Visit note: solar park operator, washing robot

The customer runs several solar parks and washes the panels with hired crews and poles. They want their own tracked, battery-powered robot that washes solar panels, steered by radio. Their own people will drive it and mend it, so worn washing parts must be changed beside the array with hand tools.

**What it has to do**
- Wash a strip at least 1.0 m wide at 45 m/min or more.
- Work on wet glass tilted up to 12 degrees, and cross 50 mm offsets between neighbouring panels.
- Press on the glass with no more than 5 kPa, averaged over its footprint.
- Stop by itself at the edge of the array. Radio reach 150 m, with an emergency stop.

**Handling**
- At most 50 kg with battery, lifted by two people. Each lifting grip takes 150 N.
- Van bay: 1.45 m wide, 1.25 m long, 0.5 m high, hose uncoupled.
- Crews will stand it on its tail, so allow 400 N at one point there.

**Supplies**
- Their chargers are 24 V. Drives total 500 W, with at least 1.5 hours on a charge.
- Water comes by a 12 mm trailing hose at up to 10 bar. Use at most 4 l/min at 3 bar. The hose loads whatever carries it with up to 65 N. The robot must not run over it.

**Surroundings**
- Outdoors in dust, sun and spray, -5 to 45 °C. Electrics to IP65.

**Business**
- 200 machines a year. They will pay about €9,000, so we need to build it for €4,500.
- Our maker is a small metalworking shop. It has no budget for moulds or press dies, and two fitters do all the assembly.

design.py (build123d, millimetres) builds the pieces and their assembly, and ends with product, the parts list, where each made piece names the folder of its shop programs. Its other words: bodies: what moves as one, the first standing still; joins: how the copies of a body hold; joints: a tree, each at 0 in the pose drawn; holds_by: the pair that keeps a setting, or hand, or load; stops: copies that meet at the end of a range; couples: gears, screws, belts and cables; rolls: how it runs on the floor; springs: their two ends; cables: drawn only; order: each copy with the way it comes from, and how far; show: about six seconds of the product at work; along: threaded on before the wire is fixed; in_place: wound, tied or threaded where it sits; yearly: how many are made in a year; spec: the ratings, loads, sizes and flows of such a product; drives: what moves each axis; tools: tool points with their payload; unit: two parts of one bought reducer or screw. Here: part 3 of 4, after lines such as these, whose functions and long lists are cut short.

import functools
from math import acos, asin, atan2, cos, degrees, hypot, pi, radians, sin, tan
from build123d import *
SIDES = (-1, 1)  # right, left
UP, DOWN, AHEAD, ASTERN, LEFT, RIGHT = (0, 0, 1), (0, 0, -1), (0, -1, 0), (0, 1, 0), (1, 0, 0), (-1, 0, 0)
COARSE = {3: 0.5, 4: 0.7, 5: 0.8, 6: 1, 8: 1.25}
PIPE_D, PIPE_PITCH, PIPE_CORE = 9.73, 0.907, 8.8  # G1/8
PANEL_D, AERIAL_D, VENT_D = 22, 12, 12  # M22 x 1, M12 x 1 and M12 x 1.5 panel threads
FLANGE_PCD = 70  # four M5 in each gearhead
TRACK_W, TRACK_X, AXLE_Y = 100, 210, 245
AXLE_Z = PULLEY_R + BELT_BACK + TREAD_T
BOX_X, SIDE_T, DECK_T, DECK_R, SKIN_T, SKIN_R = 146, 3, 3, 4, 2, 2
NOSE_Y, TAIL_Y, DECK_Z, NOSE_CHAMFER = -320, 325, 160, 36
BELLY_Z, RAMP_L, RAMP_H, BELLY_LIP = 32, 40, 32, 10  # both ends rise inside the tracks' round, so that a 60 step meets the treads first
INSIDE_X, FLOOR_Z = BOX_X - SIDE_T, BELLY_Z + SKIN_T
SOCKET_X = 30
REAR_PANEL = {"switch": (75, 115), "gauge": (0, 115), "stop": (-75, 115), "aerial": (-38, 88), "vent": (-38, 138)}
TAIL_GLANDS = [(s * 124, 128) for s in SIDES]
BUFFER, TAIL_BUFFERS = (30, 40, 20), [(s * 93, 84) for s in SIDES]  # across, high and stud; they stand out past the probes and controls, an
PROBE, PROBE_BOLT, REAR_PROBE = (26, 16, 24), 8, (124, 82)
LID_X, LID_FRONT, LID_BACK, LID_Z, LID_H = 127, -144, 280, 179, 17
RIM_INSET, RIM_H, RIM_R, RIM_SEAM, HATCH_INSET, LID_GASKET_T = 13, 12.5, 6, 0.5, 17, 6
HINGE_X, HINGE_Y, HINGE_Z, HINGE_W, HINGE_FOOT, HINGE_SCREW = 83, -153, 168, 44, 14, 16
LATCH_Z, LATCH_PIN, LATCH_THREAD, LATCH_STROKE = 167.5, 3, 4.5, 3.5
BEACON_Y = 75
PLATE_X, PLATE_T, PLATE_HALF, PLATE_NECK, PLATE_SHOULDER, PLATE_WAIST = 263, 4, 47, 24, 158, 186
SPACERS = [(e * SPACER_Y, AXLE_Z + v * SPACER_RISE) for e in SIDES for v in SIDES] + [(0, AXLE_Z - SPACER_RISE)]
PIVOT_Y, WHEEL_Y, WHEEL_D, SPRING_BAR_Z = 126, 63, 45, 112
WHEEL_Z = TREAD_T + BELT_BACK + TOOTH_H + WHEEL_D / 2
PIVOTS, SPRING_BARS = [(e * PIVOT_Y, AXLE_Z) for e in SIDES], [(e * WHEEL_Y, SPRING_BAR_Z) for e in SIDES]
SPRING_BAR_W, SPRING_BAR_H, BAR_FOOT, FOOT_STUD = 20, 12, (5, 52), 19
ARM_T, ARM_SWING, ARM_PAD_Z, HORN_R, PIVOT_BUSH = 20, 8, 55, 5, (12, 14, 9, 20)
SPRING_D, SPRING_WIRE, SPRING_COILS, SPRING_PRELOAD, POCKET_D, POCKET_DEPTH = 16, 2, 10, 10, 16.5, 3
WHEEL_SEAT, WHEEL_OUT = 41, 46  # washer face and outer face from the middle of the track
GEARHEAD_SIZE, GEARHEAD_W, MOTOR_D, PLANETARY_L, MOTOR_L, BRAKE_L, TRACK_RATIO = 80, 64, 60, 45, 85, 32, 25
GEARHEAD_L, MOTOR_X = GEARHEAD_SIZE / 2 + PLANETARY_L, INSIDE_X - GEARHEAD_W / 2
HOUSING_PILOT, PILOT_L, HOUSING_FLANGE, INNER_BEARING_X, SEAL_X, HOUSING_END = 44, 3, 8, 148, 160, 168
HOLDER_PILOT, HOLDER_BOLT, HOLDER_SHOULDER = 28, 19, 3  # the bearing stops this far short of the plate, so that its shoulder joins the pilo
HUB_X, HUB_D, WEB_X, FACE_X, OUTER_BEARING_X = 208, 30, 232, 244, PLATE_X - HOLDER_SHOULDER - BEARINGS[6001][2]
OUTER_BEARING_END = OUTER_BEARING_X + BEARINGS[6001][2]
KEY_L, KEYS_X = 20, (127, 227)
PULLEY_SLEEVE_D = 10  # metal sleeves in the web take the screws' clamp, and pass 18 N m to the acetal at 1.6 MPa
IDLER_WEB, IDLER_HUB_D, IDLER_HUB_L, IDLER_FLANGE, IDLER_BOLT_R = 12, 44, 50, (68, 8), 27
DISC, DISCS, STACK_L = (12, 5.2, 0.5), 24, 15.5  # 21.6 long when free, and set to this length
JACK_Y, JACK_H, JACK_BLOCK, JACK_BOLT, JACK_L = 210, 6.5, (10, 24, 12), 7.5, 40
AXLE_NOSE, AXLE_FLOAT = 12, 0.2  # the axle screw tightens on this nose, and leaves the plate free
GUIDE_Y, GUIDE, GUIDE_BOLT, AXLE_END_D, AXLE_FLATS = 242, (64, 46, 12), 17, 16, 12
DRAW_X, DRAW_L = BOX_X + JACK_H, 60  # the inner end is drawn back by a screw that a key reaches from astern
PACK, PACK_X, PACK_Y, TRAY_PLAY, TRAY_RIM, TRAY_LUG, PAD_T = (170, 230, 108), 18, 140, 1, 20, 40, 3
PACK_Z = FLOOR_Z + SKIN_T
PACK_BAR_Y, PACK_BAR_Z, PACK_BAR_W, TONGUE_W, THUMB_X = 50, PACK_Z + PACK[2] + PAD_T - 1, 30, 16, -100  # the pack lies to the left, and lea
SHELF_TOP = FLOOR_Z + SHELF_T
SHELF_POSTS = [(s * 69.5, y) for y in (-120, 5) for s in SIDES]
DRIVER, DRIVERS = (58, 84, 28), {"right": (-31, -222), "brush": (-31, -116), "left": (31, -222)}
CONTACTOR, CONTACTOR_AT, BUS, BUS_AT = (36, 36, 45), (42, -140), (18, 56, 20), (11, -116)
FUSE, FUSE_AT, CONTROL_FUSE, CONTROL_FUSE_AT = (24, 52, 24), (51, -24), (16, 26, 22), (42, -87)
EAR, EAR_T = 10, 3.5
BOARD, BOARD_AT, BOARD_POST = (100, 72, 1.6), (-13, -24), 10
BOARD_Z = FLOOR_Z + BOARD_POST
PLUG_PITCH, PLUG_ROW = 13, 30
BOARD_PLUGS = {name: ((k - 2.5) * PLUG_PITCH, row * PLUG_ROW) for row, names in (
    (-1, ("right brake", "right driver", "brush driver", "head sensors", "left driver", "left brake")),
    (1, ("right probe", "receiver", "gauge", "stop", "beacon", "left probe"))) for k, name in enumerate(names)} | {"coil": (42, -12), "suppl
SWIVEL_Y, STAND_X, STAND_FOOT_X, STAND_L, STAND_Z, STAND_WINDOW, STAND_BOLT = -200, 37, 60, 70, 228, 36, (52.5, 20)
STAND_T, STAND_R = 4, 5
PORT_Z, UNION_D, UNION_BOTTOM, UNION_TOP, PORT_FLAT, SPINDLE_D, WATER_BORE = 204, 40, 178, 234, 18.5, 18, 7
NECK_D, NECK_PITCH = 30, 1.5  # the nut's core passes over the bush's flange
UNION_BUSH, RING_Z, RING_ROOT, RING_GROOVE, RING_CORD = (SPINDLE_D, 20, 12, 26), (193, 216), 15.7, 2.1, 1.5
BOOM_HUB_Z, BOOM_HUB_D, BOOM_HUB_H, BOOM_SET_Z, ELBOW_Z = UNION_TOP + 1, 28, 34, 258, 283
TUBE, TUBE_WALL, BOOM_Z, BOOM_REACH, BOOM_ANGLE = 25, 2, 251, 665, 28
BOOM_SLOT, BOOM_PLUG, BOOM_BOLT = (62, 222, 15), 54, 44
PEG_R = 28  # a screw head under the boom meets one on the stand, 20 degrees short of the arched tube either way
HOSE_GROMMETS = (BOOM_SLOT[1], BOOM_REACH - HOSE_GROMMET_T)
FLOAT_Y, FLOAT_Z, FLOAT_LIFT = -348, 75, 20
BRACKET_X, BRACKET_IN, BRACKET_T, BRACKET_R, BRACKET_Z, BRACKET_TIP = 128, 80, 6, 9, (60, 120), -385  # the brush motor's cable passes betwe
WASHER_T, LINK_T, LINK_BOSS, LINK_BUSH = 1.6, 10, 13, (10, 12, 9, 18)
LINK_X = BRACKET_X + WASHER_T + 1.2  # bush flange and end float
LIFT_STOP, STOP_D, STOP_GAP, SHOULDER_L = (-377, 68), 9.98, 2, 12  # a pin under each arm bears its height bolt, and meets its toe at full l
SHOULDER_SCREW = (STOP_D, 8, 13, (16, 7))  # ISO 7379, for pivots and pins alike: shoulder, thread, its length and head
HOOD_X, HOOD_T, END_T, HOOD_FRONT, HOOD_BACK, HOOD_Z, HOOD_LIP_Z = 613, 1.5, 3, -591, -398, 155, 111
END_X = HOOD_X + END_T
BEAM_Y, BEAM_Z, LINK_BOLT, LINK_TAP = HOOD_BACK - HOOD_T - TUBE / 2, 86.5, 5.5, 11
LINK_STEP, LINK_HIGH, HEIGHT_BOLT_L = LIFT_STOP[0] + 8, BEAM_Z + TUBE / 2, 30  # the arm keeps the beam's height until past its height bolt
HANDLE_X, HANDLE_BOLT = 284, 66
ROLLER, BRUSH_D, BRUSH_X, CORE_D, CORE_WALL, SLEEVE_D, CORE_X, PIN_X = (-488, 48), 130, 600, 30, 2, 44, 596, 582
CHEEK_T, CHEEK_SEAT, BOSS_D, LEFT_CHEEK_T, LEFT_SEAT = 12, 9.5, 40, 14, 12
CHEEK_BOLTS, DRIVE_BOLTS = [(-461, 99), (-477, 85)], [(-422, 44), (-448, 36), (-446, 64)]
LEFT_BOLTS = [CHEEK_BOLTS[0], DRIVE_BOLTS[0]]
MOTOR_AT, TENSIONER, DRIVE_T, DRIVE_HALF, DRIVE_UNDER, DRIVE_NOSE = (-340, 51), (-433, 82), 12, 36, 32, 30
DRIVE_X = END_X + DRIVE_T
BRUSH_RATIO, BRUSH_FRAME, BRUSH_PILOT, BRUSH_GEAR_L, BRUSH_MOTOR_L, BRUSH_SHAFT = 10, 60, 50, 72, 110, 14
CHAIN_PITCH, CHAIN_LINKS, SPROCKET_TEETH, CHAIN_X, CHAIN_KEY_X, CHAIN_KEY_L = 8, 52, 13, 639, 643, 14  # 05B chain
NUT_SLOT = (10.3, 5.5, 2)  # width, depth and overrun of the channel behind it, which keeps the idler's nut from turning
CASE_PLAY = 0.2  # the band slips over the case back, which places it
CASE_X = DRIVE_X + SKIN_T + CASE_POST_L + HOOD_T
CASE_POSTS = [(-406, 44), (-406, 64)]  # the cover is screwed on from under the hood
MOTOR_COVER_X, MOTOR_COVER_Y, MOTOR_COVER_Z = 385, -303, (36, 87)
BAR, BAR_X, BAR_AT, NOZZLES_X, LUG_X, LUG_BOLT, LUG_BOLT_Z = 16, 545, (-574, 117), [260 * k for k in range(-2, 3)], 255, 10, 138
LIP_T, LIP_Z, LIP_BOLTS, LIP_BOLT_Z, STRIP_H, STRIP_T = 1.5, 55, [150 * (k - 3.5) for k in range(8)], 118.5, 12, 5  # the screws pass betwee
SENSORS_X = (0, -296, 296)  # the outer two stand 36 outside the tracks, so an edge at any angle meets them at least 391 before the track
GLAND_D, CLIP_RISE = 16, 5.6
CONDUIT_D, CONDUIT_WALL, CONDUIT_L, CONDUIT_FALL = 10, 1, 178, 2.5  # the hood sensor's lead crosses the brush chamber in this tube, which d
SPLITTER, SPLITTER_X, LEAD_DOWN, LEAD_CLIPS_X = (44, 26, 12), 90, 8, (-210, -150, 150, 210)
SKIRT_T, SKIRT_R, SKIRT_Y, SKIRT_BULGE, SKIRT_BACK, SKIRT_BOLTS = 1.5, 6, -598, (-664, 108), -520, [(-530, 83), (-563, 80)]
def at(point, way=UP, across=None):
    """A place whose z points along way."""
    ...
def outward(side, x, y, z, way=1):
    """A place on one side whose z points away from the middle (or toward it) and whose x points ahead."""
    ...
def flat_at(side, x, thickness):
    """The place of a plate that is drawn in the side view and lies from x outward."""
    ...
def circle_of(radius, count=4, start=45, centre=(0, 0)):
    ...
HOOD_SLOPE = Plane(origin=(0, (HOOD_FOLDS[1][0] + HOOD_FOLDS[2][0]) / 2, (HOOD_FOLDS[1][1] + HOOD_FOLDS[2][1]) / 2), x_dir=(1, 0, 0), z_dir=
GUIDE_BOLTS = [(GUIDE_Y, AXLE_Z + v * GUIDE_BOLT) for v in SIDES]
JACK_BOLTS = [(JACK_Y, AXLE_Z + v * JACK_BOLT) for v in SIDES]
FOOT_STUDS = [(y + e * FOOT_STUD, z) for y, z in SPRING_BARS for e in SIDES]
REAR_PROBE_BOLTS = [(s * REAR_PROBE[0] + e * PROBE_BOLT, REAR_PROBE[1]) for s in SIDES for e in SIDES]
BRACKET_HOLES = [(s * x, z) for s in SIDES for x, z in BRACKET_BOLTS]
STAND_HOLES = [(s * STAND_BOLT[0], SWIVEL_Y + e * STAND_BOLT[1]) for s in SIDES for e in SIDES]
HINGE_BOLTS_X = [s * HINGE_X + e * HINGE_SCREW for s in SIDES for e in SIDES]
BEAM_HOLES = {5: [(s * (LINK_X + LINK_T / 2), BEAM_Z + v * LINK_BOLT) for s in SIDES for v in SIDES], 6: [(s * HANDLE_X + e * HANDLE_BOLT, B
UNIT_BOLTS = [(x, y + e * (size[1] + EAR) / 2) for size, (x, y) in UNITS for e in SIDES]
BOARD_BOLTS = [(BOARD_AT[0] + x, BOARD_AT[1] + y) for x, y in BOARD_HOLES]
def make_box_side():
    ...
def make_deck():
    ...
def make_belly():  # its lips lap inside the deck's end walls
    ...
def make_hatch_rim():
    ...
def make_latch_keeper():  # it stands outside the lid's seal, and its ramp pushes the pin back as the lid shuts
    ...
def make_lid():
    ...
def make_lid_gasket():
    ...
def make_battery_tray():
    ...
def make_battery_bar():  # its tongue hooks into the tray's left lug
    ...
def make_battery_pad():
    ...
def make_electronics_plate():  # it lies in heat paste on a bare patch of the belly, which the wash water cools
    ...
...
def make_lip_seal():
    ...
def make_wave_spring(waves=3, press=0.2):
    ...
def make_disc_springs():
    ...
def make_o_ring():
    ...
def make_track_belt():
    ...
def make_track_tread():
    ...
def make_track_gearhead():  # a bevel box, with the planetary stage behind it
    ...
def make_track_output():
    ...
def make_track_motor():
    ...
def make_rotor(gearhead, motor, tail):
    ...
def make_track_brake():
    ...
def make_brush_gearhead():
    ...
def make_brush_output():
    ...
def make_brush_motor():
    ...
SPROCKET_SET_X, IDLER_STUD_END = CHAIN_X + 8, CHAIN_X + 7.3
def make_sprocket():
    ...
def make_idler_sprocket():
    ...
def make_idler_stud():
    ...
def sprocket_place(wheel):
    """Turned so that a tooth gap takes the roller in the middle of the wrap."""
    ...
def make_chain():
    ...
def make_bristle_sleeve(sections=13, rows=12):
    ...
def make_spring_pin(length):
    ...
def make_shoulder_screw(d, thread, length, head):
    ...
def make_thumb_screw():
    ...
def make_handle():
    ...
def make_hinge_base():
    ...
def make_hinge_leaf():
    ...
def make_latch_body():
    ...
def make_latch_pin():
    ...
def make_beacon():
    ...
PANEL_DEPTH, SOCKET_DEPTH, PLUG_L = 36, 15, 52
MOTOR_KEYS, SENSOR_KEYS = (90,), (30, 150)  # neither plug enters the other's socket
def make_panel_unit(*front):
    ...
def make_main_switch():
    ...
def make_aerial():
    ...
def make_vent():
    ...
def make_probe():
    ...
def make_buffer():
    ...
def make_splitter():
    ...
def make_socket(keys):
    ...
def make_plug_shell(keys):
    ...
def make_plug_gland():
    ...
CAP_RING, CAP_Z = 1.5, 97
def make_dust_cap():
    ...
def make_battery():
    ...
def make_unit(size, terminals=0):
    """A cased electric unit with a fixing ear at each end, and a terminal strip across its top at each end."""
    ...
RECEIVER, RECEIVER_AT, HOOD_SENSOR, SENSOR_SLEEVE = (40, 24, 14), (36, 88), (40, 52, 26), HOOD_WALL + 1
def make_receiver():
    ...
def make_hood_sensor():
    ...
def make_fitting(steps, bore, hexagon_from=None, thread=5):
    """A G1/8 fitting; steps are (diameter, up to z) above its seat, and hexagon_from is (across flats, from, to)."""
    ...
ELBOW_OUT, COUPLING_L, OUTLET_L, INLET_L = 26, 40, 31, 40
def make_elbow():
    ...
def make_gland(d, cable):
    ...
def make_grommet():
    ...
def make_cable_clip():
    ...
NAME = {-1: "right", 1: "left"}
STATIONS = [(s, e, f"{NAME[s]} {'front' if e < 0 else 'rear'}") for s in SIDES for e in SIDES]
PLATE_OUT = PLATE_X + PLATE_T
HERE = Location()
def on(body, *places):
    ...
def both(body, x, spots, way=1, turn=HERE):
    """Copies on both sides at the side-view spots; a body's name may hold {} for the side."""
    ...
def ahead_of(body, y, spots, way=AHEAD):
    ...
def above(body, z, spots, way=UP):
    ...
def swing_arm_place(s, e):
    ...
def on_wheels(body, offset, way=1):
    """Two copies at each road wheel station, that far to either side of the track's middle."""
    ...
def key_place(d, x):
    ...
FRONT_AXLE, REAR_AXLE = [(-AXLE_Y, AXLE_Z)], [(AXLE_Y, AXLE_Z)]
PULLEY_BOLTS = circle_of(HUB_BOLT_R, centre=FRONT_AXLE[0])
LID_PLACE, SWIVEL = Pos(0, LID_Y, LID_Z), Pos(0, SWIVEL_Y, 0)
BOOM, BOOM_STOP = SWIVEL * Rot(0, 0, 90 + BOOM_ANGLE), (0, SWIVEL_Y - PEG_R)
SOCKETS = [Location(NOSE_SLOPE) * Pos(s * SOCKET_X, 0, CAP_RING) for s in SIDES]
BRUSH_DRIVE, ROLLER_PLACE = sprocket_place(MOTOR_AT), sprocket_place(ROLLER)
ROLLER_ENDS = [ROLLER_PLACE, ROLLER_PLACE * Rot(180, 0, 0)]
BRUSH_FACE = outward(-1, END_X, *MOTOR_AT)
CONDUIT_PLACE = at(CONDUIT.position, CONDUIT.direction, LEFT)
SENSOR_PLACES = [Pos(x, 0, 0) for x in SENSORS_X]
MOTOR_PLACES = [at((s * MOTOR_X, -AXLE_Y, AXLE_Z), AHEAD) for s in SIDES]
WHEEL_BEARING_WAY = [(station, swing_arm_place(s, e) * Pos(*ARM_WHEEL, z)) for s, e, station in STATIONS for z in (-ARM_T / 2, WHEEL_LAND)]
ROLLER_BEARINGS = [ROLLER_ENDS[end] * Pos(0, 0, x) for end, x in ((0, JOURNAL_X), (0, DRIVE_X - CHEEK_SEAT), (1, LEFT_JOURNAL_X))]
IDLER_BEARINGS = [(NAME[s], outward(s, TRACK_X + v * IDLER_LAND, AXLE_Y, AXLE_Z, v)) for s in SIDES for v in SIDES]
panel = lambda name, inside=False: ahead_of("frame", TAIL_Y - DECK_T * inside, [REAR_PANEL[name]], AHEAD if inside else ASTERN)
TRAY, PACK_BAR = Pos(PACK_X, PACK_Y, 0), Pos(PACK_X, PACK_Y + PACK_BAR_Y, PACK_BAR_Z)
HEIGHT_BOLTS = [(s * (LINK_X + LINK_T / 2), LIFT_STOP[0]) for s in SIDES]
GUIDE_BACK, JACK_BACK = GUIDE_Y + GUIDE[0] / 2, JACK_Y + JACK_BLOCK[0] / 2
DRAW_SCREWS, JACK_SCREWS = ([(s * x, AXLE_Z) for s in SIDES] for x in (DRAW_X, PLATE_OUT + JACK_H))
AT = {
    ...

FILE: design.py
    "Deck nut": above("frame", DECK_Z - DECK_T, STAND_HOLES + [(x, HINGE_Y - HINGE_FOOT) for x in HINGE_BOLTS_X], DOWN),
    "Nose nut": ahead_of("frame", NOSE_Y + DECK_T, BRACKET_HOLES, ASTERN),
    "Side stud": both("frame", INSIDE_X, SPACERS + PIVOTS + FOOT_STUDS),
    "Guide stud": both("frame", INSIDE_X, GUIDE_BOLTS),
    "Plate stud": above("frame", BELLY_Z, SHELF_POSTS),
    "Battery tray": on("frame", TRAY * Pos(0, 0, FLOOR_Z)),
    "Tray nut": on("frame", PACK_BAR * at((THUMB_X, 0, -SKIN_T), DOWN)),
    "Battery": on("frame", TRAY * Pos(0, 0, PACK_Z)),
    "Battery bar": on("frame", PACK_BAR),
    "Battery pad": on("frame", PACK_BAR * Pos(0, 0, -PAD_T)),
    "Thumb screw": on("frame", PACK_BAR * Pos(THUMB_X, 0, DECK_T)),
    "Electronics plate": on("frame", Pos(0, 0, FLOOR_Z)),
    "Plate nut": above("frame", SHELF_TOP, SHELF_POSTS),
    "Unit nut": above("frame", FLOOR_Z, UNIT_BOLTS),
    "Unit screw": above("frame", SHELF_TOP + EAR_T, UNIT_BOLTS),
    "Motor driver": above("frame", SHELF_TOP, DRIVERS.values()),
    "Contactor": above("frame", SHELF_TOP, [CONTACTOR_AT]),
    "Fuse holder": above("frame", SHELF_TOP, [FUSE_AT]),
    "Control fuse": above("frame", SHELF_TOP, [CONTROL_FUSE_AT]),
    "Terminal block": above("frame", SHELF_TOP, [BUS_AT]),
    "Board standoff": above("frame", FLOOR_Z, BOARD_BOLTS),
    "Control board": above("frame", BOARD_Z, [BOARD_AT]),
    "Board screw": above("frame", BOARD_Z + BOARD[2], BOARD_BOLTS),
    "Radio receiver": ahead_of("frame", TAIL_Y - DECK_T, [RECEIVER_AT]),
    "Main switch": panel("switch"),
    "Charge gauge": panel("gauge"),
    "Stop button": panel("stop"),
    "Aerial": panel("aerial"),
    "Aerial nut": panel("aerial", True),
    "Panel nut": [copy for name in ("switch", "gauge", "stop") for copy in panel(name, True)],
    "Breather vent": panel("vent"),
    "Tail gland": ahead_of("frame", TAIL_Y, TAIL_GLANDS, ASTERN),
    "Tail nut": ahead_of("frame", TAIL_Y - DECK_T, TAIL_GLANDS) + panel("vent", True),
    "Tail buffer": ahead_of("frame", TAIL_Y, TAIL_BUFFERS, ASTERN),
    "Buffer nut": ahead_of("frame", TAIL_Y - DECK_T, TAIL_BUFFERS),
    "Edge probe": ahead_of("frame", TAIL_Y, [(s * REAR_PROBE[0], REAR_PROBE[1]) for s in SIDES], ASTERN),

    "Probe screw": ahead_of("frame", TAIL_Y - DECK_T, REAR_PROBE_BOLTS),
    "Dust cap": on("frame", *(Pos(s * SOCKET_X, 0, 0) for s in SIDES)),
    "Front socket": on("frame", SOCKETS[0]),
    "Sensor socket": on("frame", SOCKETS[1]),
    "Socket nut": on("frame", *(place * Pos(0, 0, -CAP_RING - DECK_T) * Rot(180, 0, 0) for place in SOCKETS)),
    "Plug shell": on("frame", SOCKETS[0]),
    "Plug gland": on("frame", SOCKETS[0]),
    "Sensor plug shell": on("frame", SOCKETS[1]),
    "Sensor plug gland": on("frame", SOCKETS[1]),

    "Lid": on("lid", LID_PLACE),
    "Lid gasket": on("lid", LID_PLACE * Pos(0, 0, -SKIN_T - LID_GASKET_T)),
    "Beacon": above("lid", LID_Z, [(0, BEACON_Y)]),
    "Beacon nut": above("lid", LID_Z - SKIN_T, [(0, BEACON_Y)], DOWN),
    "Hinge base": above("frame", HINGE_Z, [(s * HINGE_X, HINGE_Y) for s in SIDES]),
    "Hinge leaf": above("lid", HINGE_Z, [(s * HINGE_X, HINGE_Y) for s in SIDES]),
    "Hinge base screw": above("frame", DECK_Z + 3, [(x, HINGE_Y - HINGE_FOOT) for x in HINGE_BOLTS_X]),
    "Hinge leaf screw": ahead_of("lid", LID_FRONT + SKIN_T, [(x, HINGE_Z) for x in HINGE_BOLTS_X], ASTERN),
    "Latch nut": ahead_of("lid", LID_BACK - SKIN_T, [(0, LATCH_Z)]),
    "Latch body": ahead_of("lid", LID_BACK, [(0, LATCH_Z)], ASTERN),
    "Latch pin": ahead_of("latch", LID_BACK, [(0, LATCH_Z)], ASTERN),

    "Track plate": on("frame", *(flat_at(s, PLATE_X, PLATE_T) for s in SIDES)),
    "Spacer": both("frame", BOX_X, SPACERS),
    "Arm pivot": both("frame", 0, PIVOTS),
    "Pivot sleeve": both("frame", 0, PIVOTS),
    "Spring bar": on("frame", *(at((s * BOX_X, y, z), UP, (s, 0, 0)) for s in SIDES for y, z in SPRING_BARS)),
    "Spring bar nut": both("frame", BOX_X + BAR_FOOT[0], FOOT_STUDS),
    "Track plate screw": both("frame", PLATE_OUT, SPACERS + PIVOTS),
    "Spring bar washer": both("frame", PLATE_OUT, SPRING_BARS),
    "Spring bar screw": both("frame", PLATE_OUT + 1, SPRING_BARS),
    "Swing arm": [(f"{station} arm", swing_arm_place(s, e)) for s, e, station in STATIONS],
    "Arm bush": [(f"{station} arm", at((s * TRACK_X + v * ARM_T / 2, e * PIVOT_Y, AXLE_Z), (v, 0, 0))) for s, e, station in STATIONS for v in SIDES],
    "Arm spring": above("frame", ARM_PAD_Z - POCKET_DEPTH, [(s * TRACK_X, e * WHEEL_Y) for s, e, _ in STATIONS]),
    "Wheel bearing outer": [(f"{station} arm", place) for station, place in WHEEL_BEARING_WAY],
    "Wheel bearing inner": [(f"{station} wheels", place) for station, place in WHEEL_BEARING_WAY],
    "Wheel axle": [(f"{station} wheels", outward(s, TRACK_X, e * WHEEL_Y, WHEEL_Z)) for s, e, station in STATIONS],
    "Road wheel": on_wheels("wheels", 0),
    "Wheel washer": on_wheels("wheels", WHEEL_SEAT),
    "Wheel screw": on_wheels("wheels", WHEEL_SEAT + 1.2),
    "Track belt": on("frame", *(at((s * TRACK_X, 0, AXLE_Z), LEFT, ASTERN) for s in SIDES)),
    "Track tread": on("frame", *(at((s * TRACK_X, 0, AXLE_Z), LEFT, ASTERN) for s in SIDES)),

    "Track gearhead": both("frame", INSIDE_X, FRONT_AXLE),
    "Track gearhead output": both("{} drive", INSIDE_X, FRONT_AXLE),
    "Track motor": on("frame", *MOTOR_PLACES),
    "Track rotor": [(f"{NAME[s]} rotor", place) for s, place in zip(SIDES, MOTOR_PLACES)],
    "Track brake": on("frame", *MOTOR_PLACES),
    "Bearing housing": both("frame", 0, FRONT_AXLE),
    "Housing screw": both("frame", BOX_X + HOUSING_FLANGE, circle_of(FLANGE_PCD / 2, centre=FRONT_AXLE[0])),
    "Drive bearing outer": both("frame", INNER_BEARING_X, FRONT_AXLE),
    "Drive bearing inner": both("{} drive", INNER_BEARING_X, FRONT_AXLE),
    "Shaft seal": both("frame", SEAL_X, FRONT_AXLE),
    "Drive shaft": both("{} drive", 0, FRONT_AXLE),
    "Gearhead key": both("{} drive", 0, FRONT_AXLE, turn=key_place(15, KEYS_X[0])),
    "Hub key": both("{} drive", 0, FRONT_AXLE, turn=key_place(17, KEYS_X[1])),
    "Pulley hub": both("{} drive", 0, FRONT_AXLE),
    "Hub spacer": both("{} drive", 0, FRONT_AXLE),
    "Drive pulley": both("{} drive", TRACK_X, FRONT_AXLE),
    "Pulley sleeve": both("{} drive", WEB_X, PULLEY_BOLTS),
    "Pulley washer": both("{} drive", FACE_X, PULLEY_BOLTS),
    "Pulley screw": both("{} drive", FACE_X + 1.2, PULLEY_BOLTS),
    "Bearing holder": both("frame", 0, FRONT_AXLE),
    "Holder screw": both("frame", PLATE_OUT, [(e * HOLDER_BOLT - AXLE_Y, AXLE_Z) for e in SIDES]),
    "Outboard bearing outer": both("frame", OUTER_BEARING_X, FRONT_AXLE),
    "Outboard bearing inner": both("{} drive", OUTER_BEARING_X, FRONT_AXLE),
    "Shaft washer": both("{} drive", OUTER_BEARING_END, FRONT_AXLE),
    "Shaft screw": both("{} drive", OUTER_BEARING_END + 1.2, FRONT_AXLE),

    "Idler": both("{} idler", TRACK_X, REAR_AXLE),
    "Idler hub": both("{} idler", TRACK_X, REAR_AXLE),
    "Idler screw": both("{} idler", TRACK_X - IDLER_FACE, circle_of(IDLER_BOLT_R, centre=REAR_AXLE[0])),
    "Idler bearing outer": [(f"{side} idler", place) for side, place in IDLER_BEARINGS],
    "Idler bearing inner": [("frame", place) for _, place in IDLER_BEARINGS],
    "Idler axle": both("frame", 0, REAR_AXLE),
    "Idler sleeve": both("frame", 0, REAR_AXLE),
    "Axle washer": both("frame", PLATE_OUT + AXLE_FLOAT, REAR_AXLE),
    "Axle screw": both("frame", PLATE_OUT + AXLE_FLOAT + WASHER_T, REAR_AXLE),
    "Axle guide": on("frame", *(at((s * BOX_X, GUIDE_Y, AXLE_Z), (s, 0, 0), ASTERN) for s in SIDES)),
    "Guide nut": both("frame", BOX_X + GUIDE[2], GUIDE_BOLTS),
    "Draw spring": ahead_of("frame", GUIDE_BACK, DRAW_SCREWS, ASTERN),
    "Draw screw": ahead_of("frame", GUIDE_BACK + STACK_L, DRAW_SCREWS, ASTERN),
    "Jack block": both("frame", PLATE_OUT, [(JACK_Y, AXLE_Z)]),
    "Jack block stud": both("frame", PLATE_X, JACK_BOLTS),
    "Jack block nut": both("frame", PLATE_OUT + JACK_BLOCK[2], JACK_BOLTS),
    "Jack screw": on("frame", *(at((x, AXLE_Y - HEADS["ISO4762"][8][0] / 2 - JACK_L, z), AHEAD, UP) for x, z in JACK_SCREWS)),
    "Jack spring": ahead_of("frame", JACK_BACK, JACK_SCREWS, ASTERN),
    "Jack nut": on("frame", *(at((x, JACK_BACK + STACK_L, z), ASTERN, UP) for x, z in JACK_SCREWS)),

    "Swivel stand": on("frame", SWIVEL * Pos(0, 0, DECK_Z)),
    "Stand screw": above("frame", DECK_Z + STAND_T, STAND_HOLES),
    "Union body": on("frame", SWIVEL),
    "Union nut": on("frame", SWIVEL * Pos(0, 0, STAND_Z)),
    "Union bush": on("frame", at((0, SWIVEL_Y, UNION_BOTTOM), DOWN), at((0, SWIVEL_Y, UNION_TOP))),
    "Outlet fitting": ahead_of("frame", SWIVEL_Y - PORT_FLAT, [(0, PORT_Z)]),
    "Swivel spindle": on("boom", BOOM),
    "Swivel O-ring": on("boom", *(BOOM * Pos(0, 0, z) for z in RING_Z)),
    "Spindle washer": on("boom", at((0, SWIVEL_Y, SPINDLE_END), DOWN)),
    "Spindle screw": on("boom", at((0, SWIVEL_Y, SPINDLE_END - 2), DOWN)),
    "Boom hub": on("boom", BOOM * Pos(0, 0, BOOM_HUB_Z)),
    "Boom set screw": on("boom", BOOM * at((0, SPINDLE_D / 2 - 0.03 + 5, BOOM_SET_Z), ASTERN)),
    "Boom": on("boom", BOOM * Pos(0, 0, BOOM_Z)),
    "Hose grommet": on("boom", *(BOOM * at((x, 0, BOOM_Z), LEFT, UP) for x in HOSE_GROMMETS)),
    "Boom screw": on("boom", BOOM * at((BOOM_BOLT, 0, BOOM_Z - TUBE / 2), DOWN)),
    "Boom peg": on("boom", BOOM * at((PEG_R, 0, BOOM_Z - TUBE / 2 - WASHER_T), DOWN)),
    "Boom stop": above("frame", STAND_Z + WASHER_T, [BOOM_STOP]),
    "Boom stop washer": above("frame", STAND_Z, [BOOM_STOP]) + on("boom", BOOM * at((PEG_R, 0, BOOM_Z - TUBE / 2), DOWN)),
    "Boom stop nut": above("frame", STAND_UNDER, [BOOM_STOP], DOWN),
    "Hose elbow": on("boom", BOOM * Pos(0, 0, SPINDLE_TOP)),
    "Hose coupling": on("boom", BOOM * at((ELBOW_OUT, 0, ELBOW_Z), LEFT)),

    "Right bracket": on("frame", HERE),
    "Left bracket": on("frame", HERE),
    "Bracket screw": ahead_of("frame", NOSE_Y - BRACKET_T, BRACKET_HOLES),
    "Shoulder washer": both("frame", BRACKET_X, [(FLOAT_Y, FLOAT_Z)]),
    "Shoulder screw": both("frame", BRACKET_X + WASHER_T + SHOULDER_L, [(FLOAT_Y, FLOAT_Z)]),
    "Shoulder nut": both("frame", BRACKET_X - BRACKET_T, [(FLOAT_Y, FLOAT_Z)], -1),
    "Lift stop washer": both("frame", BRACKET_X, [LIFT_STOP]),
    "Lift stop": both("frame", BRACKET_X + WASHER_T + SHOULDER_L, [LIFT_STOP]),
    "Lift stop nut": both("frame", BRACKET_X - BRACKET_T, [LIFT_STOP], -1),
    "Head arm": on("head", *(flat_at(s, LINK_X, LINK_T) for s in SIDES)),
    "Head bush": both("head", LINK_X, [(FLOAT_Y, FLOAT_Z)], -1),
    "Height bolt": above("head", LIFT_STOP[1] + STOP_D / 2 + HEIGHT_BOLT_L, HEIGHT_BOLTS),
    "Height nut": above("head", LINK_HIGH, HEIGHT_BOLTS),
    "Head arm screw": ahead_of("head", BEAM_Y + TUBE / 2 - TUBE_WALL, BEAM_HOLES[5]),
    "Hood": on("head", HERE),
    "End plate": on("head", *(flat_at(s, HOOD_X, END_T) for s in SIDES)),
    "Head beam": on("head", Pos(0, BEAM_Y, BEAM_Z)),
    "Motor cover": on("head", HERE),
    "Handle": ahead_of("head", HOOD_BACK, [(s * HANDLE_X, BEAM_Z) for s in SIDES], ASTERN),
    "Handle screw": ahead_of("head", BEAM_Y + TUBE / 2 - TUBE_WALL, BEAM_HOLES[6]),
    "Cable gland": on("head", outward(-1, MOTOR_COVER_X, *MOTOR_AT, -1)),
    "Gland nut": on("head", outward(-1, MOTOR_COVER_X + HOOD_T, *MOTOR_AT)),
    "Conduit": on("head", *(place * CONDUIT_PLACE for place in SENSOR_PLACES)),
    "Grommet": on("head", *(place * CONDUIT_PLACE * Pos(0, 0, CONDUIT_L) for place in SENSOR_PLACES)),
    "Sensor splitter": on("head", Location(HOOD_SLOPE) * Pos(SPLITTER_X, 0, 0)),
    "Cable clip": above("lid", LID_Z - SKIN_T, [(0, -100)], DOWN) + on("head", at((-190, HOOD_BACK, 69), ASTERN, UP),
                                                                          *(Location(HOOD_SLOPE) * Pos(x, LEAD_DOWN, 0) * Rot(0, 0, 90) for x in LEAD_CLIPS_X)),
    "Spray bar": on("head", Pos(0, *BAR_AT)),
    "Spray lug": on("head", *(Pos(s * LUG_X, 0, 0) for s in SIDES)),
    "Lug nut": ahead_of("head", HOOD_WALL + SKIN_T, LUG_HOLES, ASTERN),
    "Lug screw": ahead_of("head", HOOD_FRONT, LUG_HOLES),
    "Bar plug": both("head", BAR_X, [BAR_AT]),
    "Nozzle": above("head", BAR_TOP - BAR, [(x, BAR_AT[0]) for x in NOZZLES_X], DOWN),
    "Inlet fitting": above("head", BAR_TOP, [(0, BAR_AT[0])]),
    "Splash lip": ahead_of("head", HOOD_WALL + LIP_T, [(0, LIP_BOLT_Z)]),
    "Clamp strip": ahead_of("head", HOOD_WALL + LIP_T + STRIP_T / 2, [(0, LIP_BOLT_Z)]),
    "Lip screw": ahead_of("head", HOOD_FRONT, LIP_HOLES),
    "Sensor bracket": on("head", *SENSOR_PLACES),
    "Hood sensor": on("head", *SENSOR_PLACES),
    "Sensor screw": above("head", HOOD_Z, abreast(SENSOR_BOLTS)),
    "Hood nut": ahead_of("head", HOOD_WALL, abreast(SENSOR_FEET), ASTERN),
    "Sensor bracket screw": ahead_of("head", HOOD_FRONT - SKIN_T, abreast(SENSOR_FEET)),
    "Skirt": on("head", HERE),
    "Skirt nut": both("head", HOOD_X, SKIRT_BOLTS, -1),
    "Skirt screw": both("head", END_X + SKIRT_T, SKIRT_BOLTS),
    "Stay nut": on("head", *(Location(SKIRT_MIDDLE) * at((*spot, -SKIN_T), DOWN) for spot in abreast(STAY_BOLTS))),
    "Stay screw": on("head", *(Location(SKIRT_MIDDLE) * Pos(*spot, SKIRT_T) for spot in abreast(STAY_BOLTS))),

    "Right cheek": on("head", Location(Plane.YZ)),
    "Left cheek": on("head", flat_at(1, END_X, LEFT_CHEEK_T)),
    "Wave spring": on("head", outward(1, END_X + LEFT_SEAT, *ROLLER, -1)),
    "Cheek screw": on("head", *(outward(-1, END_X, *spot) for spot in CHEEK_BOLTS)),
    "Left cheek nut": on("head", *(outward(1, HOOD_X, *spot, -1) for spot in LEFT_BOLTS)),
    "Left cheek screw": on("head", *(outward(1, END_X + LEFT_CHEEK_T, *spot) for spot in LEFT_BOLTS)),
    "Roller bearing outer": on("head", *ROLLER_BEARINGS),
    "Roller bearing inner": on("roller", *ROLLER_BEARINGS),
    "Roller tube": on("roller", ROLLER_PLACE),
    "Bristle sleeve": on("roller", ROLLER_PLACE),
    "Drive stub": on("roller", ROLLER_ENDS[0]),
    "Roller hub": on("roller", ROLLER_ENDS[0]),
    "Idle stub": on("roller", ROLLER_ENDS[1]),
    "Roller pin": on("roller", ROLLER_ENDS[0] * at((0, 0, PIN_X), LEFT)),
    "Stub pin": on("roller", ROLLER_ENDS[1] * at((0, 0, PIN_X), LEFT)),
    "Drive plate": on("head", flat_at(-1, END_X, DRIVE_T)),
    "Drive plate screw": on("head", *(outward(-1, DRIVE_X + SKIN_T, *spot) for spot in DRIVE_BOLTS)),
    "Brush gearhead": on("head", BRUSH_FACE),
    "Brush gearhead output": on("brush drive", BRUSH_DRIVE * Pos(0, 0, END_X)),
    "Brush motor": on("head", BRUSH_FACE),
    "Brush rotor": on("brush rotor", BRUSH_FACE),
    "Brush motor screw": on("head", *(outward(-1, DRIVE_X - BOLT_SINK[1], *spot) for spot in BRUSH_BOLTS)),
    "Sprocket": [("brush drive", BRUSH_DRIVE), ("roller", ROLLER_PLACE)],
    "Sprocket key": [(body, place * key_place(BRUSH_SHAFT, CHAIN_KEY_X)) for body, place in (("brush drive", BRUSH_DRIVE), ("roller", ROLLER_PLACE))],
    "Sprocket set screw": [(body, place * at((0, BRUSH_SHAFT / 2 - 0.02 + 5, SPROCKET_SET_X), ASTERN)) for body, place in (("brush drive", BRUSH_DRIVE), ("roller", ROLLER_PLACE))],
    "Idler sprocket": on("chain idler", sprocket_place(TENSIONER)),
    "Idler stud": on("head", outward(-1, 0, *TENSIONER)),
    "Idler stud screw": on("head", outward(-1, IDLER_STUD_END, *TENSIONER)),
    "Idler stud nut": on("head", at((-END_X - NUT_SLOT[1], *TENSIONER), LEFT, UP)),
    "Chain": on("head", Location(Plane.YZ.offset(-CHAIN_X))),
    "Case back": on("head", flat_at(-1, DRIVE_X, SKIN_T)),
    "Case post": on("head", *(outward(-1, DRIVE_X + SKIN_T, *spot) for spot in CASE_POSTS)),
    "Case band": on("head", flat_at(-1, DRIVE_X + CASE_PLAY, CASE_DEPTH)),
    "Case face": on("head", flat_at(-1, CASE_X - HOOD_T, HOOD_T)),
    "Case screw": on("head", *(outward(-1, HOOD_X, *spot, -1) for spot in CASE_POSTS)),
}

# Stainless standard fasteners
FASTENERS = {
    "CLINCH M4": ("Deck nut", "Lug nut", "Hood nut", "Skirt nut", "Stay nut"),
    "CLINCH M5": ("Nose nut", "Tray nut", "Latch nut", "Left cheek nut"),
    "STANDOFF M3x10": ("Board standoff",),
    "STANDOFF M4x3": ("Unit nut",),
    "STUD M4x12": ("Plate stud",),
    "STUD M4x20": ("Jack block stud",),
    "STUD M5x15": ("Side stud",),
    "STUD M5x20": ("Guide stud",),
    "ISO7380 M3x8": ("Board screw", "Sensor screw", "Probe screw"),
    "ISO7380 M4x6": ("Lug screw", "Sensor bracket screw", "Unit screw"),
    "ISO7380 M4x8": ("Skirt screw", "Stay screw", "Lip screw"),
    "ISO7380 M4x10": ("Hinge base screw", "Hinge leaf screw", "Holder screw", "Stand screw"),
    "ISO7380 M4x12": ("Boom screw",),
    "ISO7380 M5x12": ("Bracket screw", "Cheek screw"),
    "ISO7380 M5x12 with locking patch": ("Wheel screw", "Shaft screw"),
    "ISO7380 M5x16": ("Track plate screw",),
    "ISO7380 M5x20": ("Left cheek screw",),
    "ISO7380 M5x20 with locking patch": ("Idler screw",),
    "ISO7380 M5x25 with locking patch": ("Pulley screw",),
    "ISO7380 M5x30": ("Case screw",),
    "ISO7380 M6x25": ("Drive plate screw",),
    "ISO7380 M6x16": ("Handle screw",),
    "ISO7380 M8x12 with locking patch": ("Spindle screw",),
    "ISO4762 M5x12": ("Head arm screw",),
    "ISO4762 M5x16": ("Spring bar screw", "Brush motor screw"),
    "ISO4762 M5x25": ("Housing screw",),
    "ISO4017 M5x40": ("Jack screw",),
    "ISO4762 M6x12": ("Boom stop",),
    "ISO4762 M6x16": ("Boom peg",),
    "ISO4762 M6x30": ("Idler stud screw",),
    "ISO4762 M8x16": ("Axle screw",),
    "ISO4026 M4x5": ("Sprocket set screw", "Boom set screw"),
    f"ISO4026 M6x{HEIGHT_BOLT_L}": ("Height bolt",),
    "ISO4032 M4": ("Jack block nut",),
    "ISO4032 M5": ("Guide nut",),
    "ISO4032 M6": ("Idler stud nut", "Boom stop nut"),
    "ISO4032 M8": ("Buffer nut",),
    "ISO4035 M6": ("Height nut",),
    "ISO4035 M8": ("Shoulder nut", "Lift stop nut"),
    "ISO10511 M4": ("Plate nut",),
    "ISO7040 M5": ("Spring bar nut", "Jack nut"),
    "ISO7089 M5": ("Spring bar washer",),
    "ISO7089 M6": ("Boom stop washer",),
    "ISO7089 M8": ("Axle washer", "Shoulder washer", "Lift stop washer"),
    "wide washer DIN 9021 M5, A2": ("Wheel washer", "Shaft washer", "Pulley washer"),
    "wide washer DIN 9021 M8, A2": ("Spindle washer",),
}
STANDARD = {name: standard for standard, names in FASTENERS.items() for name in names}


def copies(name, shape=None):
    shape = shape or make_fastener(STANDARD[name])
    return [place * shape for _, place in AT[name]]


# ---------------------------------------------------------------- lists for the product

def each(name, *numbers):
    return [f"{name}-{k}" for k in numbers or range(1, len(AT[name]) + 1)]


def share(name, part, parts=2):
    """The copies that belong to one of several like sub-assemblies."""
    count = len(AT[name]) // parts
    return each(name)[part * count:(part + 1) * count]


def joined(kind, name, *hosts):
    """Each copy of name to its own copy of each host."""
    return [[copy, each(host)[k * len(AT[host]) // len(AT[name])], kind] for host in hosts for k, copy in enumerate(each(name))]


def place_of(copy):
    name, _, number = copy.rpartition("-")
    return AT[name][int(number) - 1][1]


def axis_of(copy, local=UP):
    place = place_of(copy)
    return tuple(round(v, 4) + 0.0 for v in (place * Pos(*local)).position - place.position)


def put(what, travel, way=None, local=UP):
    """Steps that bring copies in from way, or each along its own axis."""
    ways = {}
    for copy in each(what) if isinstance(what, str) else what:
        ways.setdefault(way or axis_of(copy, local), []).append(copy)
    return [{"put": group, "from": list(direction), "travel": travel} for direction, group in ways.items()]


def one_by_one(what, travel, way=None, local=UP):
    return [step for copy in (each(what) if isinstance(what, str) else what) for step in put([copy], travel, way, local)]


def moved(what, *path):
    return [{"put": each(what) if isinstance(what, str) else what, "path": [list(move) for move in path]}]


def by_hatch(what, travel):
    """Steps that bring copies down the hatch and across the box, to go home along their own axis."""
    steps = []
    for copy in each(what) if isinstance(what, str) else what:
        first = Vector(*axis_of(copy)) * travel
        x, y, z = place_of(copy).position + first
        clear_y = min(max(y, LID_FRONT + 44), LID_BACK - 45)
        moves = (tuple(first), (0, 0, 110 - z), (0, clear_y - y, 0), (min(max(x, -60), 60) - x, 0, 0), (0, 0, 100))
        steps += moved([copy], *(move for move in moves if any(abs(v) > 0.01 for v in move)))
    return steps


def group(name, first, *steps):
    return [{"group": name, "steps": [{"put": first}] + [step for some in steps for step in some]}]


def rings(name, *numbers):
    return [copy for ring in ("outer", "inner") for copy in each(f"{name} bearing {ring}", *numbers)]


def unit(k, *names):
    return [f"{name}-{k}" for name in names]


def station_steps(k):
    s, e, station = STATIONS[k]
    mine, face, back = lambda name: share(name, k, 4), axis_of(f"Swing arm-{k + 1}"), axis_of(f"Swing arm-{k + 1}", DOWN)
    return group(station, mine("Swing arm"), put(mine("Arm bush"), 20), put(rings("Wheel", 2 * k + 1), 30, back), put(mine("Wheel axle"), 70, face), put(rings("Wheel", 2 * k + 2), 50, face),
                 put(mine("Road wheel"), 50), put(mine("Wheel washer"), 15), put(mine("Wheel screw"), 25)) + put([f"@{station}"], 140, (s, 0, 0)) + moved(mine("Arm spring"), (0, -e * 30, 0), (0, 0, 90))


def track_steps(k):
    s, side, mine = SIDES[k], NAME[SIDES[k]], lambda name: share(name, k)
    out, inward = (s, 0, 0), (-s, 0, 0)
    return (group(f"{side} shaft", mine("Bearing housing"), put(rings("Drive", k + 1), 30), put(mine("Shaft seal"), 20), put(mine("Drive shaft"), 70), put(mine("Gearhead key"), 10), put(mine("Hub key"), 10))
            + put([f"@{side} shaft"], 60, out)
            + moved(unit(k + 1, "Track gearhead", "Track gearhead output", "Track motor", "Track rotor", "Track brake"), (-s * 35, 0, 0), (0, 0, 10), (0, 170, 0), (0, 0, 150))  # it slides onto the shaft and the spigot
            + put(mine("Housing screw"), 40) + put(mine("Pulley hub"), 60) + put(mine("Hub spacer"), 25) + put(mine("Drive pulley"), 120)
            + put(mine("Pulley sleeve"), 30) + put(mine("Pulley washer"), 20) + put(mine("Pulley screw"), 45)
            + station_steps(2 * k) + station_steps(2 * k + 1) + put(mine("Pivot sleeve"), 50)
            + group(f"{side} idler", mine("Idler hub"), put(rings("Idler", 2 * k + 1), 20), put(rings("Idler", 2 * k + 2), 20), put(mine("Idler"), 90), put(mine("Idler screw"), 60),
                    put(mine("Idler axle"), 130, inward), put(mine("Idler sleeve"), 50))
            + put([f"@{side} idler"], 140, out) + [{"put": mine("Track belt") + mine("Track tread"), "in_place": "wound"}]  # the endless belt slides on sideways while the idler stands at the front of its guide
            + put(mine("Draw spring"), 20) + put(mine("Draw screw"), 70)  # it draws the axle back under the plate's slot
            + group(f"{side} plate", mine("Track plate"), put(mine("Jack block stud"), 25, inward), put(mine("Bearing holder"), 15, inward), put(mine("Holder screw"), 20), put(rings("Outboard", k + 1), 15, inward),
                    put(mine("Jack block"), 20), put(mine("Jack block nut"), 10))
            + put([f"@{side} plate"], 30, out)  # the shaft places the plate before its screws are tightened
            + put(mine("Track plate screw"), 25) + put(mine("Spring bar washer"), 10) + put(mine("Spring bar screw"), 25) + put(mine("Shaft washer"), 10) + put(mine("Shaft screw"), 20)
            + put(mine("Axle washer"), 10) + put(mine("Axle screw"), 25)
            + put(mine("Jack spring"), 20, out) + put(mine("Jack nut"), 20, out) + put(mine("Jack screw"), 45))  # both stacks are then set to their length


def made(material, finish):
    return {"material": material, "finish": finish}


def bought(name, finish, material, grams=None, *threads):
    return {"bought": name, "finish": finish, "material": material} | ({"grams": grams} if grams else {}) | ({"threads": list(threads)} if threads else {})


def thread(male, d, pitch, start, end):
    spot = lambda p: list(p) if isinstance(p, tuple) else [0, 0, p]
    return {"male": male, "d": d, "pitch": pitch, "from": spot(start), "to": spot(end)}


def pipe_thread(length):
    return thread(True, PIPE_D, PIPE_PITCH, 0, -length)


def tapped_at(d, spots, start, end):
    return [thread(False, d, COARSE[d], (x, y, start), (x, y, end)) for x, y in spots]


def hinge(name, parent, point, axis=LEFT, **more):
    return {"name": name, "type": "hinge", "on": parent, "moves": name, "at": list(point), "axis": list(axis), **more}


def loom(d, colour, *corners):
    """A cable in the box, laid in straight runs with round bends."""
    spots, through = [Vector(*c) for c in corners], []
    ways = [(b - a).normalized() for a, b in zip(spots, spots[1:])]
    for spot, before, after in zip(spots, ways[:1] + ways, ways + ways[-1:]):
        back = 3.3 * d * tan(radians(before.get_angle(after)) / 2)
        through += [["frame", list(spot + way * step), list(way)] for way, step in ([(before, -back), (after, back)] if back > 0.01 else [(after, 0)])]
    return {"d": d, "finish": f"{colour} rubber", "through": through}


def slung(d, colour, first, last, *points):
    """A cable or hose that hangs free through points (body, x, y, z), leaving along first and arriving along last."""
    spots = [Vector(*p[1:]) for p in points]
    ways = [Vector(*first), *((b - a).normalized() + (c - b).normalized() for a, b, c in zip(spots, spots[1:], spots[2:])), Vector(*last)]
    return {"d": d, "finish": colour, "through": [[p[0], list(spot), list(way.normalized())] for p, spot, way in zip(points, spots, ways)]}


def plug(name, level):
    """The last two corners of a cable that comes down on a socket of the control board."""
    x, y = (a + b for a, b in zip(BOARD_AT, BOARD_PLUGS[name]))
    return (x, y, level), (x, y, BOARD_Z + BOARD[2])


def terminal(size, spot, x, y, level):
    """The last two corners of a cable that comes down on a unit's terminal."""
    return (spot[0] + x, spot[1] + y, level), (spot[0] + x, spot[1] + y, SHELF_TOP + size[2])


def from_motor(side, behind, radius, level):
    """The first two corners of a cable that rises from a track gearmotor, that far behind its shaft."""
    return [(side * MOTOR_X, behind - AXLE_Y, z) for z in (AXLE_Z + radius, level)]


def on_slope(x, down, out):
    return ("head", *HOOD_SLOPE.from_local_coords((x, down, out)))


def corner_sensor_lead(side):
    x = side * max(SENSORS_X)
    clips = [on_slope(clip + side * e * 5, LEAD_DOWN, CLIP_RISE) for clip in sorted(LEAD_CLIPS_X, key=abs) if side * clip > 0 for e in SIDES]
    return slung(5, "black rubber", (side, 0, 0), tuple(-CONDUIT.direction), on_slope(SPLITTER_X + side * SPLITTER[0] / 2, LEAD_DOWN, CLIP_RISE), *clips, ("head", x + SENSOR_LEAD[0] - side * 22, -384, 126),
                 *(in_conduit(along, x) for along in (CONDUIT_L + 6, CONDUIT_L, CONDUIT_L - 20, 30, SENSOR_SLEEVE - CONDUIT.position.Y)))


def rear_probe_lead(side):  # its loop stays inside the buffers' reach
    (x, z), gland_z = REAR_PROBE, TAIL_GLANDS[1][1]
    x, root, loop = side * x, TAIL_Y + PROBE[2] - 6, TAIL_Y + 33
    return loom(3, "black", (x, root, z + PROBE[1] / 2 - 2), (x, root, z + 12), (x, loop, z + 29), (x, loop, gland_z), (x, 290, gland_z), (side * 137, 240, 80),
                (side * 137, BOARD_AT[1] + PLUG_ROW, 80), *plug(f"{NAME[side]} probe", 80))

def from_panel(name, level, side, x=0):
    """From a unit in the rear wall to the way along one side of the battery."""
    across, z = REAR_PANEL[name]
    return (across + x, TAIL_Y - PANEL_DEPTH, z), (across + x, 268, z), (side * 124, 268, level), (side * 124, BOARD_AT[1] + PLUG_ROW, level)


def on_boom(reach, z):
    return ("boom", *(BOOM * Pos(reach, 0, z)).position)


def in_clip(number):
    """Two points of a cable, where it enters and leaves a clip."""
    body, place = AT["Cable clip"][number - 1]
    return sorted(((body, *(place * Pos(0, e * 5, CLIP_RISE)).position) for e in SIDES), key=lambda point: -point[1] - point[2])


def in_conduit(along, x=0):
    return ("head", *CONDUIT.position + CONDUIT.direction * along + Vector(x, 0, 0))


def socket_end(k, level):
    return tuple((SOCKETS[k] * Pos(0, 0, level)).position)


if __name__ == "__main__":
    assembly = Compound(children=[
        *copies("Box side", make_box_side()),  # Box side
        *copies("Deck", make_deck()),  # Deck
        *copies("Belly", make_belly()),  # Belly
        *copies("Hatch rim", make_hatch_rim()),  # Hatch rim
        *copies("Latch keeper", make_latch_keeper()),  # Latch keeper
        *copies("Deck nut"),  # Deck nut
        *copies("Nose nut"),  # Nose nut
        *copies("Side stud"),  # Side stud
        *copies("Guide stud"),  # Guide stud
        *copies("Plate stud"),  # Plate stud
        *copies("Battery tray", make_battery_tray()),  # Battery tray
        *copies("Tray nut"),  # Tray nut
        *copies("Battery", make_battery()),  # Battery
        *copies("Battery bar", make_battery_bar()),  # Battery bar
        *copies("Battery pad", make_battery_pad()),  # Battery pad
        *copies("Thumb screw", make_thumb_screw()),  # Thumb screw
        *copies("Electronics plate", make_electronics_plate()),  # Electronics plate
        *copies("Plate nut"),  # Plate nut
        *copies("Unit nut"),  # Unit nut
        *copies("Unit screw"),  # Unit screw
        *copies("Motor driver", make_unit(DRIVER, 16)),  # Motor driver
        *copies("Contactor", make_unit(CONTACTOR)),  # Contactor
        *copies("Fuse holder", make_unit(FUSE)),  # Fuse holder
        *copies("Control fuse", make_unit(CONTROL_FUSE)),  # Control fuse
        *copies("Terminal block", make_unit(BUS)),  # Terminal block
        *copies("Board standoff"),  # Board standoff
        *copies("Control board", make_control_board()),  # Control board
        *copies("Board screw"),  # Board screw
        *copies("Radio receiver", make_receiver()),  # Radio receiver
        *copies("Main switch", make_main_switch()),  # Main switch
        *copies("Charge gauge", make_panel_unit((28, 3))),  # Charge gauge
        *copies("Stop button", make_panel_unit((28, 4), (18, 12), (34, 22))),  # Stop button
        *copies("Aerial", make_aerial()),  # Aerial
        *copies("Aerial nut", make_nut(AERIAL_D, 17, 3)),  # Aerial nut
        *copies("Panel nut", make_nut(PANEL_D, 27, 4)),  # Panel nut
        *copies("Breather vent", make_vent()),  # Breather vent
        *copies("Tail gland", make_gland(VENT_D, 3)),  # Tail gland
        *copies("Tail nut", make_nut(VENT_D, 17, 3)),  # Tail nut
        *copies("Tail buffer", make_buffer()),  # Tail buffer
        *copies("Buffer nut"),  # Buffer nut
        *copies("Edge probe", make_probe()),  # Edge probe
        *copies("Probe screw"),  # Probe screw
        *copies("Dust cap", make_dust_cap()),  # Dust cap
        *copies("Front socket", make_socket(MOTOR_KEYS)),  # Front socket
        *copies("Sensor socket", make_socket(SENSOR_KEYS)),  # Sensor socket
        *copies("Socket nut", make_nut(PANEL_D, 27, 4)),  # Socket nut
        *copies("Plug shell", make_plug_shell(MOTOR_KEYS)),  # Plug shell
        *copies("Plug gland", make_plug_gland()),  # Plug gland
        *copies("Sensor plug shell", make_plug_shell(SENSOR_KEYS)),  # Sensor plug shell
        *copies("Sensor plug gland", make_plug_gland()),  # Sensor plug gland
        *copies("Lid", make_lid()),  # Lid
        *copies("Lid gasket", make_lid_gasket()),  # Lid gasket
        *copies("Beacon", make_beacon()),  # Beacon
        *copies("Beacon nut", make_nut(PANEL_D, 27, 4)),  # Beacon nut
        *copies("Hinge base", make_hinge_base()),  # Hinge base
        *copies("Hinge leaf", make_hinge_leaf()),  # Hinge leaf
        *copies("Hinge base screw"),  # Hinge base screw
        *copies("Hinge leaf screw"),  # Hinge leaf screw
        *copies("Latch nut"),  # Latch nut
        *copies("Latch body", make_latch_body()),  # Latch body
        *copies("Latch pin", make_latch_pin()),  # Latch pin
        *copies("Track plate", make_track_plate()),  # Track plate
        *copies("Spacer", make_spacer()),  # Spacer
        *copies("Arm pivot", make_arm_pivot()),  # Arm pivot
        *copies("Pivot sleeve", make_pivot_sleeve()),  # Pivot sleeve
        *copies("Spring bar", make_spring_bar()),  # Spring bar
        *copies("Spring bar nut"),  # Spring bar nut
        *copies("Track plate screw"),  # Track plate screw
        *copies("Spring bar washer"),  # Spring bar washer
        *copies("Spring bar screw"),  # Spring bar screw
        *copies("Swing arm", make_swing_arm()),  # Swing arm
        *copies("Arm bush", make_bush(*PIVOT_BUSH)),  # Arm bush
        *copies("Arm spring", make_arm_spring()),  # Arm spring
        *copies("Wheel bearing outer", make_outer_ring(6000)),  # Wheel bearing outer
        *copies("Wheel bearing inner", make_inner_ring(6000)),  # Wheel bearing inner
        *copies("Wheel axle", make_wheel_axle()),  # Wheel axle
        *copies("Road wheel", make_road_wheel()),  # Road wheel
        *copies("Wheel washer"),  # Wheel washer
        *copies("Wheel screw"),  # Wheel screw
        *copies("Track belt", make_track_belt()),  # Track belt
        *copies("Track tread", make_track_tread()),  # Track tread
        *copies("Track gearhead", make_track_gearhead()),  # Track gearhead
        *copies("Track gearhead output", make_track_output()),  # Track gearhead output
        *copies("Track motor", make_track_motor()),  # Track motor
        *copies("Track rotor", make_rotor(GEARHEAD_L, MOTOR_L, BRAKE_L - 5)),  # Track rotor
        *copies("Track brake", make_track_brake()),  # Track brake
        *copies("Bearing housing", make_bearing_housing()),  # Bearing housing
        *copies("Housing screw"),  # Housing screw
        *copies("Drive bearing outer", make_outer_ring(6003)),  # Drive bearing outer
        *copies("Drive bearing inner", make_inner_ring(6003)),  # Drive bearing inner
        *copies("Shaft seal", make_lip_seal()),  # Shaft seal
        *copies("Drive shaft", make_drive_shaft()),  # Drive shaft
        *copies("Gearhead key", make_key(KEY_L)),  # Gearhead key
        *copies("Hub key", make_key(KEY_L)),  # Hub key
        *copies("Pulley hub", make_pulley_hub()),  # Pulley hub
        *copies("Hub spacer", make_hub_spacer()),  # Hub spacer
        *copies("Drive pulley", make_drive_pulley()),  # Drive pulley
        *copies("Pulley sleeve", make_ring(5.3, PULLEY_SLEEVE_D, FACE_X - WEB_X)),  # Pulley sleeve
        *copies("Pulley washer"),  # Pulley washer
        *copies("Pulley screw"),  # Pulley screw
        *copies("Bearing holder", make_bearing_holder()),  # Bearing holder
        *copies("Holder screw"),  # Holder screw
        *copies("Outboard bearing outer", make_outer_ring(6001)),  # Outboard bearing outer
        *copies("Outboard bearing inner", make_inner_ring(6001)),  # Outboard bearing inner
        *copies("Shaft washer"),  # Shaft washer
        *copies("Shaft screw"),  # Shaft screw
        *copies("Idler", make_idler()),  # Idler
        *copies("Idler hub", make_idler_hub()),  # Idler hub
        *copies("Idler screw"),  # Idler screw
        *copies("Idler bearing outer", make_outer_ring(6003)),  # Idler bearing outer
        *copies("Idler bearing inner", make_inner_ring(6003)),  # Idler bearing inner
        *copies("Idler axle", make_idler_axle()),  # Idler axle
        *copies("Idler sleeve", make_idler_sleeve()),  # Idler sleeve
        *copies("Axle washer"),  # Axle washer
        *copies("Axle screw"),  # Axle screw
        *copies("Axle guide", make_axle_guide()),  # Axle guide
        *copies("Guide nut"),  # Guide nut
        *copies("Draw spring", make_disc_springs()),  # Draw spring
        *copies("Draw screw", make_fastener(f"ISO4762 M5x{DRAW_L}")),  # Draw screw
        *copies("Jack block", make_jack_block()),  # Jack block
        *copies("Jack block stud"),  # Jack block stud
        *copies("Jack block nut"),  # Jack block nut
        *copies("Jack screw"),  # Jack screw
        *copies("Jack spring", make_disc_springs()),  # Jack spring
        *copies("Jack nut"),  # Jack nut
        *copies("Swivel stand", make_swivel_stand()),  # Swivel stand
        *copies("Stand screw"),  # Stand screw
        *copies("Union body", make_union_body()),  # Union body
        *copies("Union nut", make_nut(NECK_D, 36, UNION_TOP - STAND_Z)),  # Union nut
        *copies("Union bush", make_bush(*UNION_BUSH)),  # Union bush
        *copies("Outlet fitting", make_fitting([(14, 27), (12, 29), (15, OUTLET_L)], [(6, OUTLET_L)], (15, 3, 17), 7)),  # Outlet fitting
        *copies("Swivel spindle", make_swivel_spindle()),  # Swivel spindle
        *copies("Swivel O-ring", make_o_ring()),  # Swivel O-ring
        *copies("Spindle washer"),  # Spindle washer
        *copies("Spindle screw"),  # Spindle screw
        *copies("Boom hub", make_boom_hub()),  # Boom hub
        *copies("Boom set screw"),  # Boom set screw
        *copies("Boom", make_boom()),  # Boom
        *copies("Hose grommet", make_hose_grommet()),  # Hose grommet
        *copies("Boom screw"),  # Boom screw
        *copies("Boom peg"),  # Boom peg
        *copies("Boom stop"),  # Boom stop
        *copies("Boom stop washer"),  # Boom stop washer
        *copies("Boom stop nut"),  # Boom stop nut
        *copies("Hose elbow", make_elbow()),  # Hose elbow
        *copies("Hose coupling", make_fitting([(14, 7), (19, 20), (13, 23), (16, COUPLING_L)], [(6, COUPLING_L)], (16, 0, 6), 7)),  # Hose coupling
        *copies("Right bracket", make_right_bracket()),  # Right bracket
        *copies("Left bracket", make_left_bracket()),  # Left bracket
        *copies("Bracket screw"),  # Bracket screw
        *copies("Shoulder washer"),  # Shoulder washer
        *copies("Shoulder screw", make_shoulder_screw(*SHOULDER_SCREW)),  # Shoulder screw
        *copies("Shoulder nut"),  # Shoulder nut
        *copies("Lift stop washer"),  # Lift stop washer
        *copies("Lift stop", make_shoulder_screw(*SHOULDER_SCREW)),  # Lift stop
        *copies("Lift stop nut"),  # Lift stop nut
        *copies("Head arm", make_head_arm()),  # Head arm
        *copies("Head bush", make_bush(*LINK_BUSH)),  # Head bush
        *copies("Height bolt"),  # Height bolt
        *copies("Height nut"),  # Height nut
        *copies("Head arm screw"),  # Head arm screw
        *copies("Hood", make_hood()),  # Hood
        *copies("End plate", make_end_plate()),  # End plate
        *copies("Head beam", make_head_beam()),  # Head beam
        *copies("Motor cover", make_motor_cover()),  # Motor cover
        *copies("Handle", make_handle()),  # Handle
        *copies("Handle screw"),  # Handle screw
        *copies("Cable gland", make_gland(GLAND_D, 7)),  # Cable gland
        *copies("Gland nut", make_nut(GLAND_D, 19, 3)),  # Gland nut
        *copies("Conduit", make_conduit()),  # Conduit
        *copies("Grommet", make_grommet()),  # Grommet
        *copies("Sensor splitter", make_splitter()),  # Sensor splitter
        *copies("Cable clip", make_cable_clip()),  # Cable clip
        *copies("Spray bar", make_spray_bar()),  # Spray bar
        *copies("Spray lug", make_spray_lug()),  # Spray lug
        *copies("Lug nut"),  # Lug nut
        *copies("Lug screw"),  # Lug screw
        *copies("Bar plug", make_fitting([(12, 4)], [], (13, 0, 4), 7)),  # Bar plug
        *copies("Nozzle", make_fitting([(10, 14)], [(4, 11), (1.5, 14)], (13, 0, 7))),  # Nozzle
        *copies("Inlet fitting", make_fitting([(14, INLET_L - 4), (12, INLET_L - 2), (15, INLET_L)], [(6, INLET_L)])),  # Inlet fitting
        *copies("Splash lip", make_splash_lip()),  # Splash lip
        *copies("Clamp strip", make_clamp_strip()),  # Clamp strip
        *copies("Lip screw"),  # Lip screw
        *copies("Sensor bracket", make_sensor_bracket()),  # Sensor bracket
        *copies("Hood sensor", make_hood_sensor()),  # Hood sensor
        *copies("Sensor screw"),  # Sensor screw
        *copies("Hood nut"),  # Hood nut
        *copies("Sensor bracket screw"),  # Sensor bracket screw
        *copies("Skirt", make_skirt()),  # Skirt
        *copies("Skirt nut"),  # Skirt nut
        *copies("Skirt screw"),  # Skirt screw
        *copies("Stay nut"),  # Stay nut
        *copies("Stay screw"),  # Stay screw
        *copies("Right cheek", make_right_cheek()),  # Right cheek
        *copies("Left cheek", make_left_cheek()),  # Left cheek
        *copies("Wave spring", make_wave_spring()),  # Wave spring
        *copies("Cheek screw"),  # Cheek screw
        *copies("Left cheek nut"),  # Left cheek nut
        *copies("Left cheek screw"),  # Left cheek screw
        *copies("Roller bearing outer", make_outer_ring(6002)),  # Roller bearing outer
        *copies("Roller bearing inner", make_inner_ring(6002)),  # Roller bearing inner
        *copies("Roller tube", make_roller_tube()),  # Roller tube
        *copies("Bristle sleeve", make_bristle_sleeve()),  # Bristle sleeve
        *copies("Drive stub", make_drive_stub()),  # Drive stub
        *copies("Roller hub", make_roller_hub()),  # Roller hub
        *copies("Idle stub", make_idle_stub()),  # Idle stub
        *copies("Roller pin", make_spring_pin(ROLLER_PIN_L)),  # Roller pin
        *copies("Stub pin", make_spring_pin(STUB_PIN_L)),  # Stub pin
        *copies("Drive plate", make_drive_plate()),  # Drive plate
        *copies("Drive plate screw"),  # Drive plate screw
        *copies("Brush gearhead", make_brush_gearhead()),  # Brush gearhead
        *copies("Brush gearhead output", make_brush_output()),  # Brush gearhead output
        *copies("Brush motor", make_brush_motor()),  # Brush motor
        *copies("Brush rotor", make_rotor(BRUSH_GEAR_L, BRUSH_MOTOR_L - 12, -1)),  # Brush rotor
        *copies("Brush motor screw"),  # Brush motor screw
        *copies("Sprocket", make_sprocket()),  # Sprocket
        *copies("Sprocket key", make_key(CHAIN_KEY_L)),  # Sprocket key
        *copies("Sprocket set screw"),  # Sprocket set screw
        *copies("Idler sprocket", make_idler_sprocket()),  # Idler sprocket
        *copies("Idler stud", make_idler_stud()),  # Idler stud
        *copies("Idler stud screw"),  # Idler stud screw
        *copies("Idler stud nut"),  # Idler stud nut
        *copies("Chain", make_chain()),  # Chain
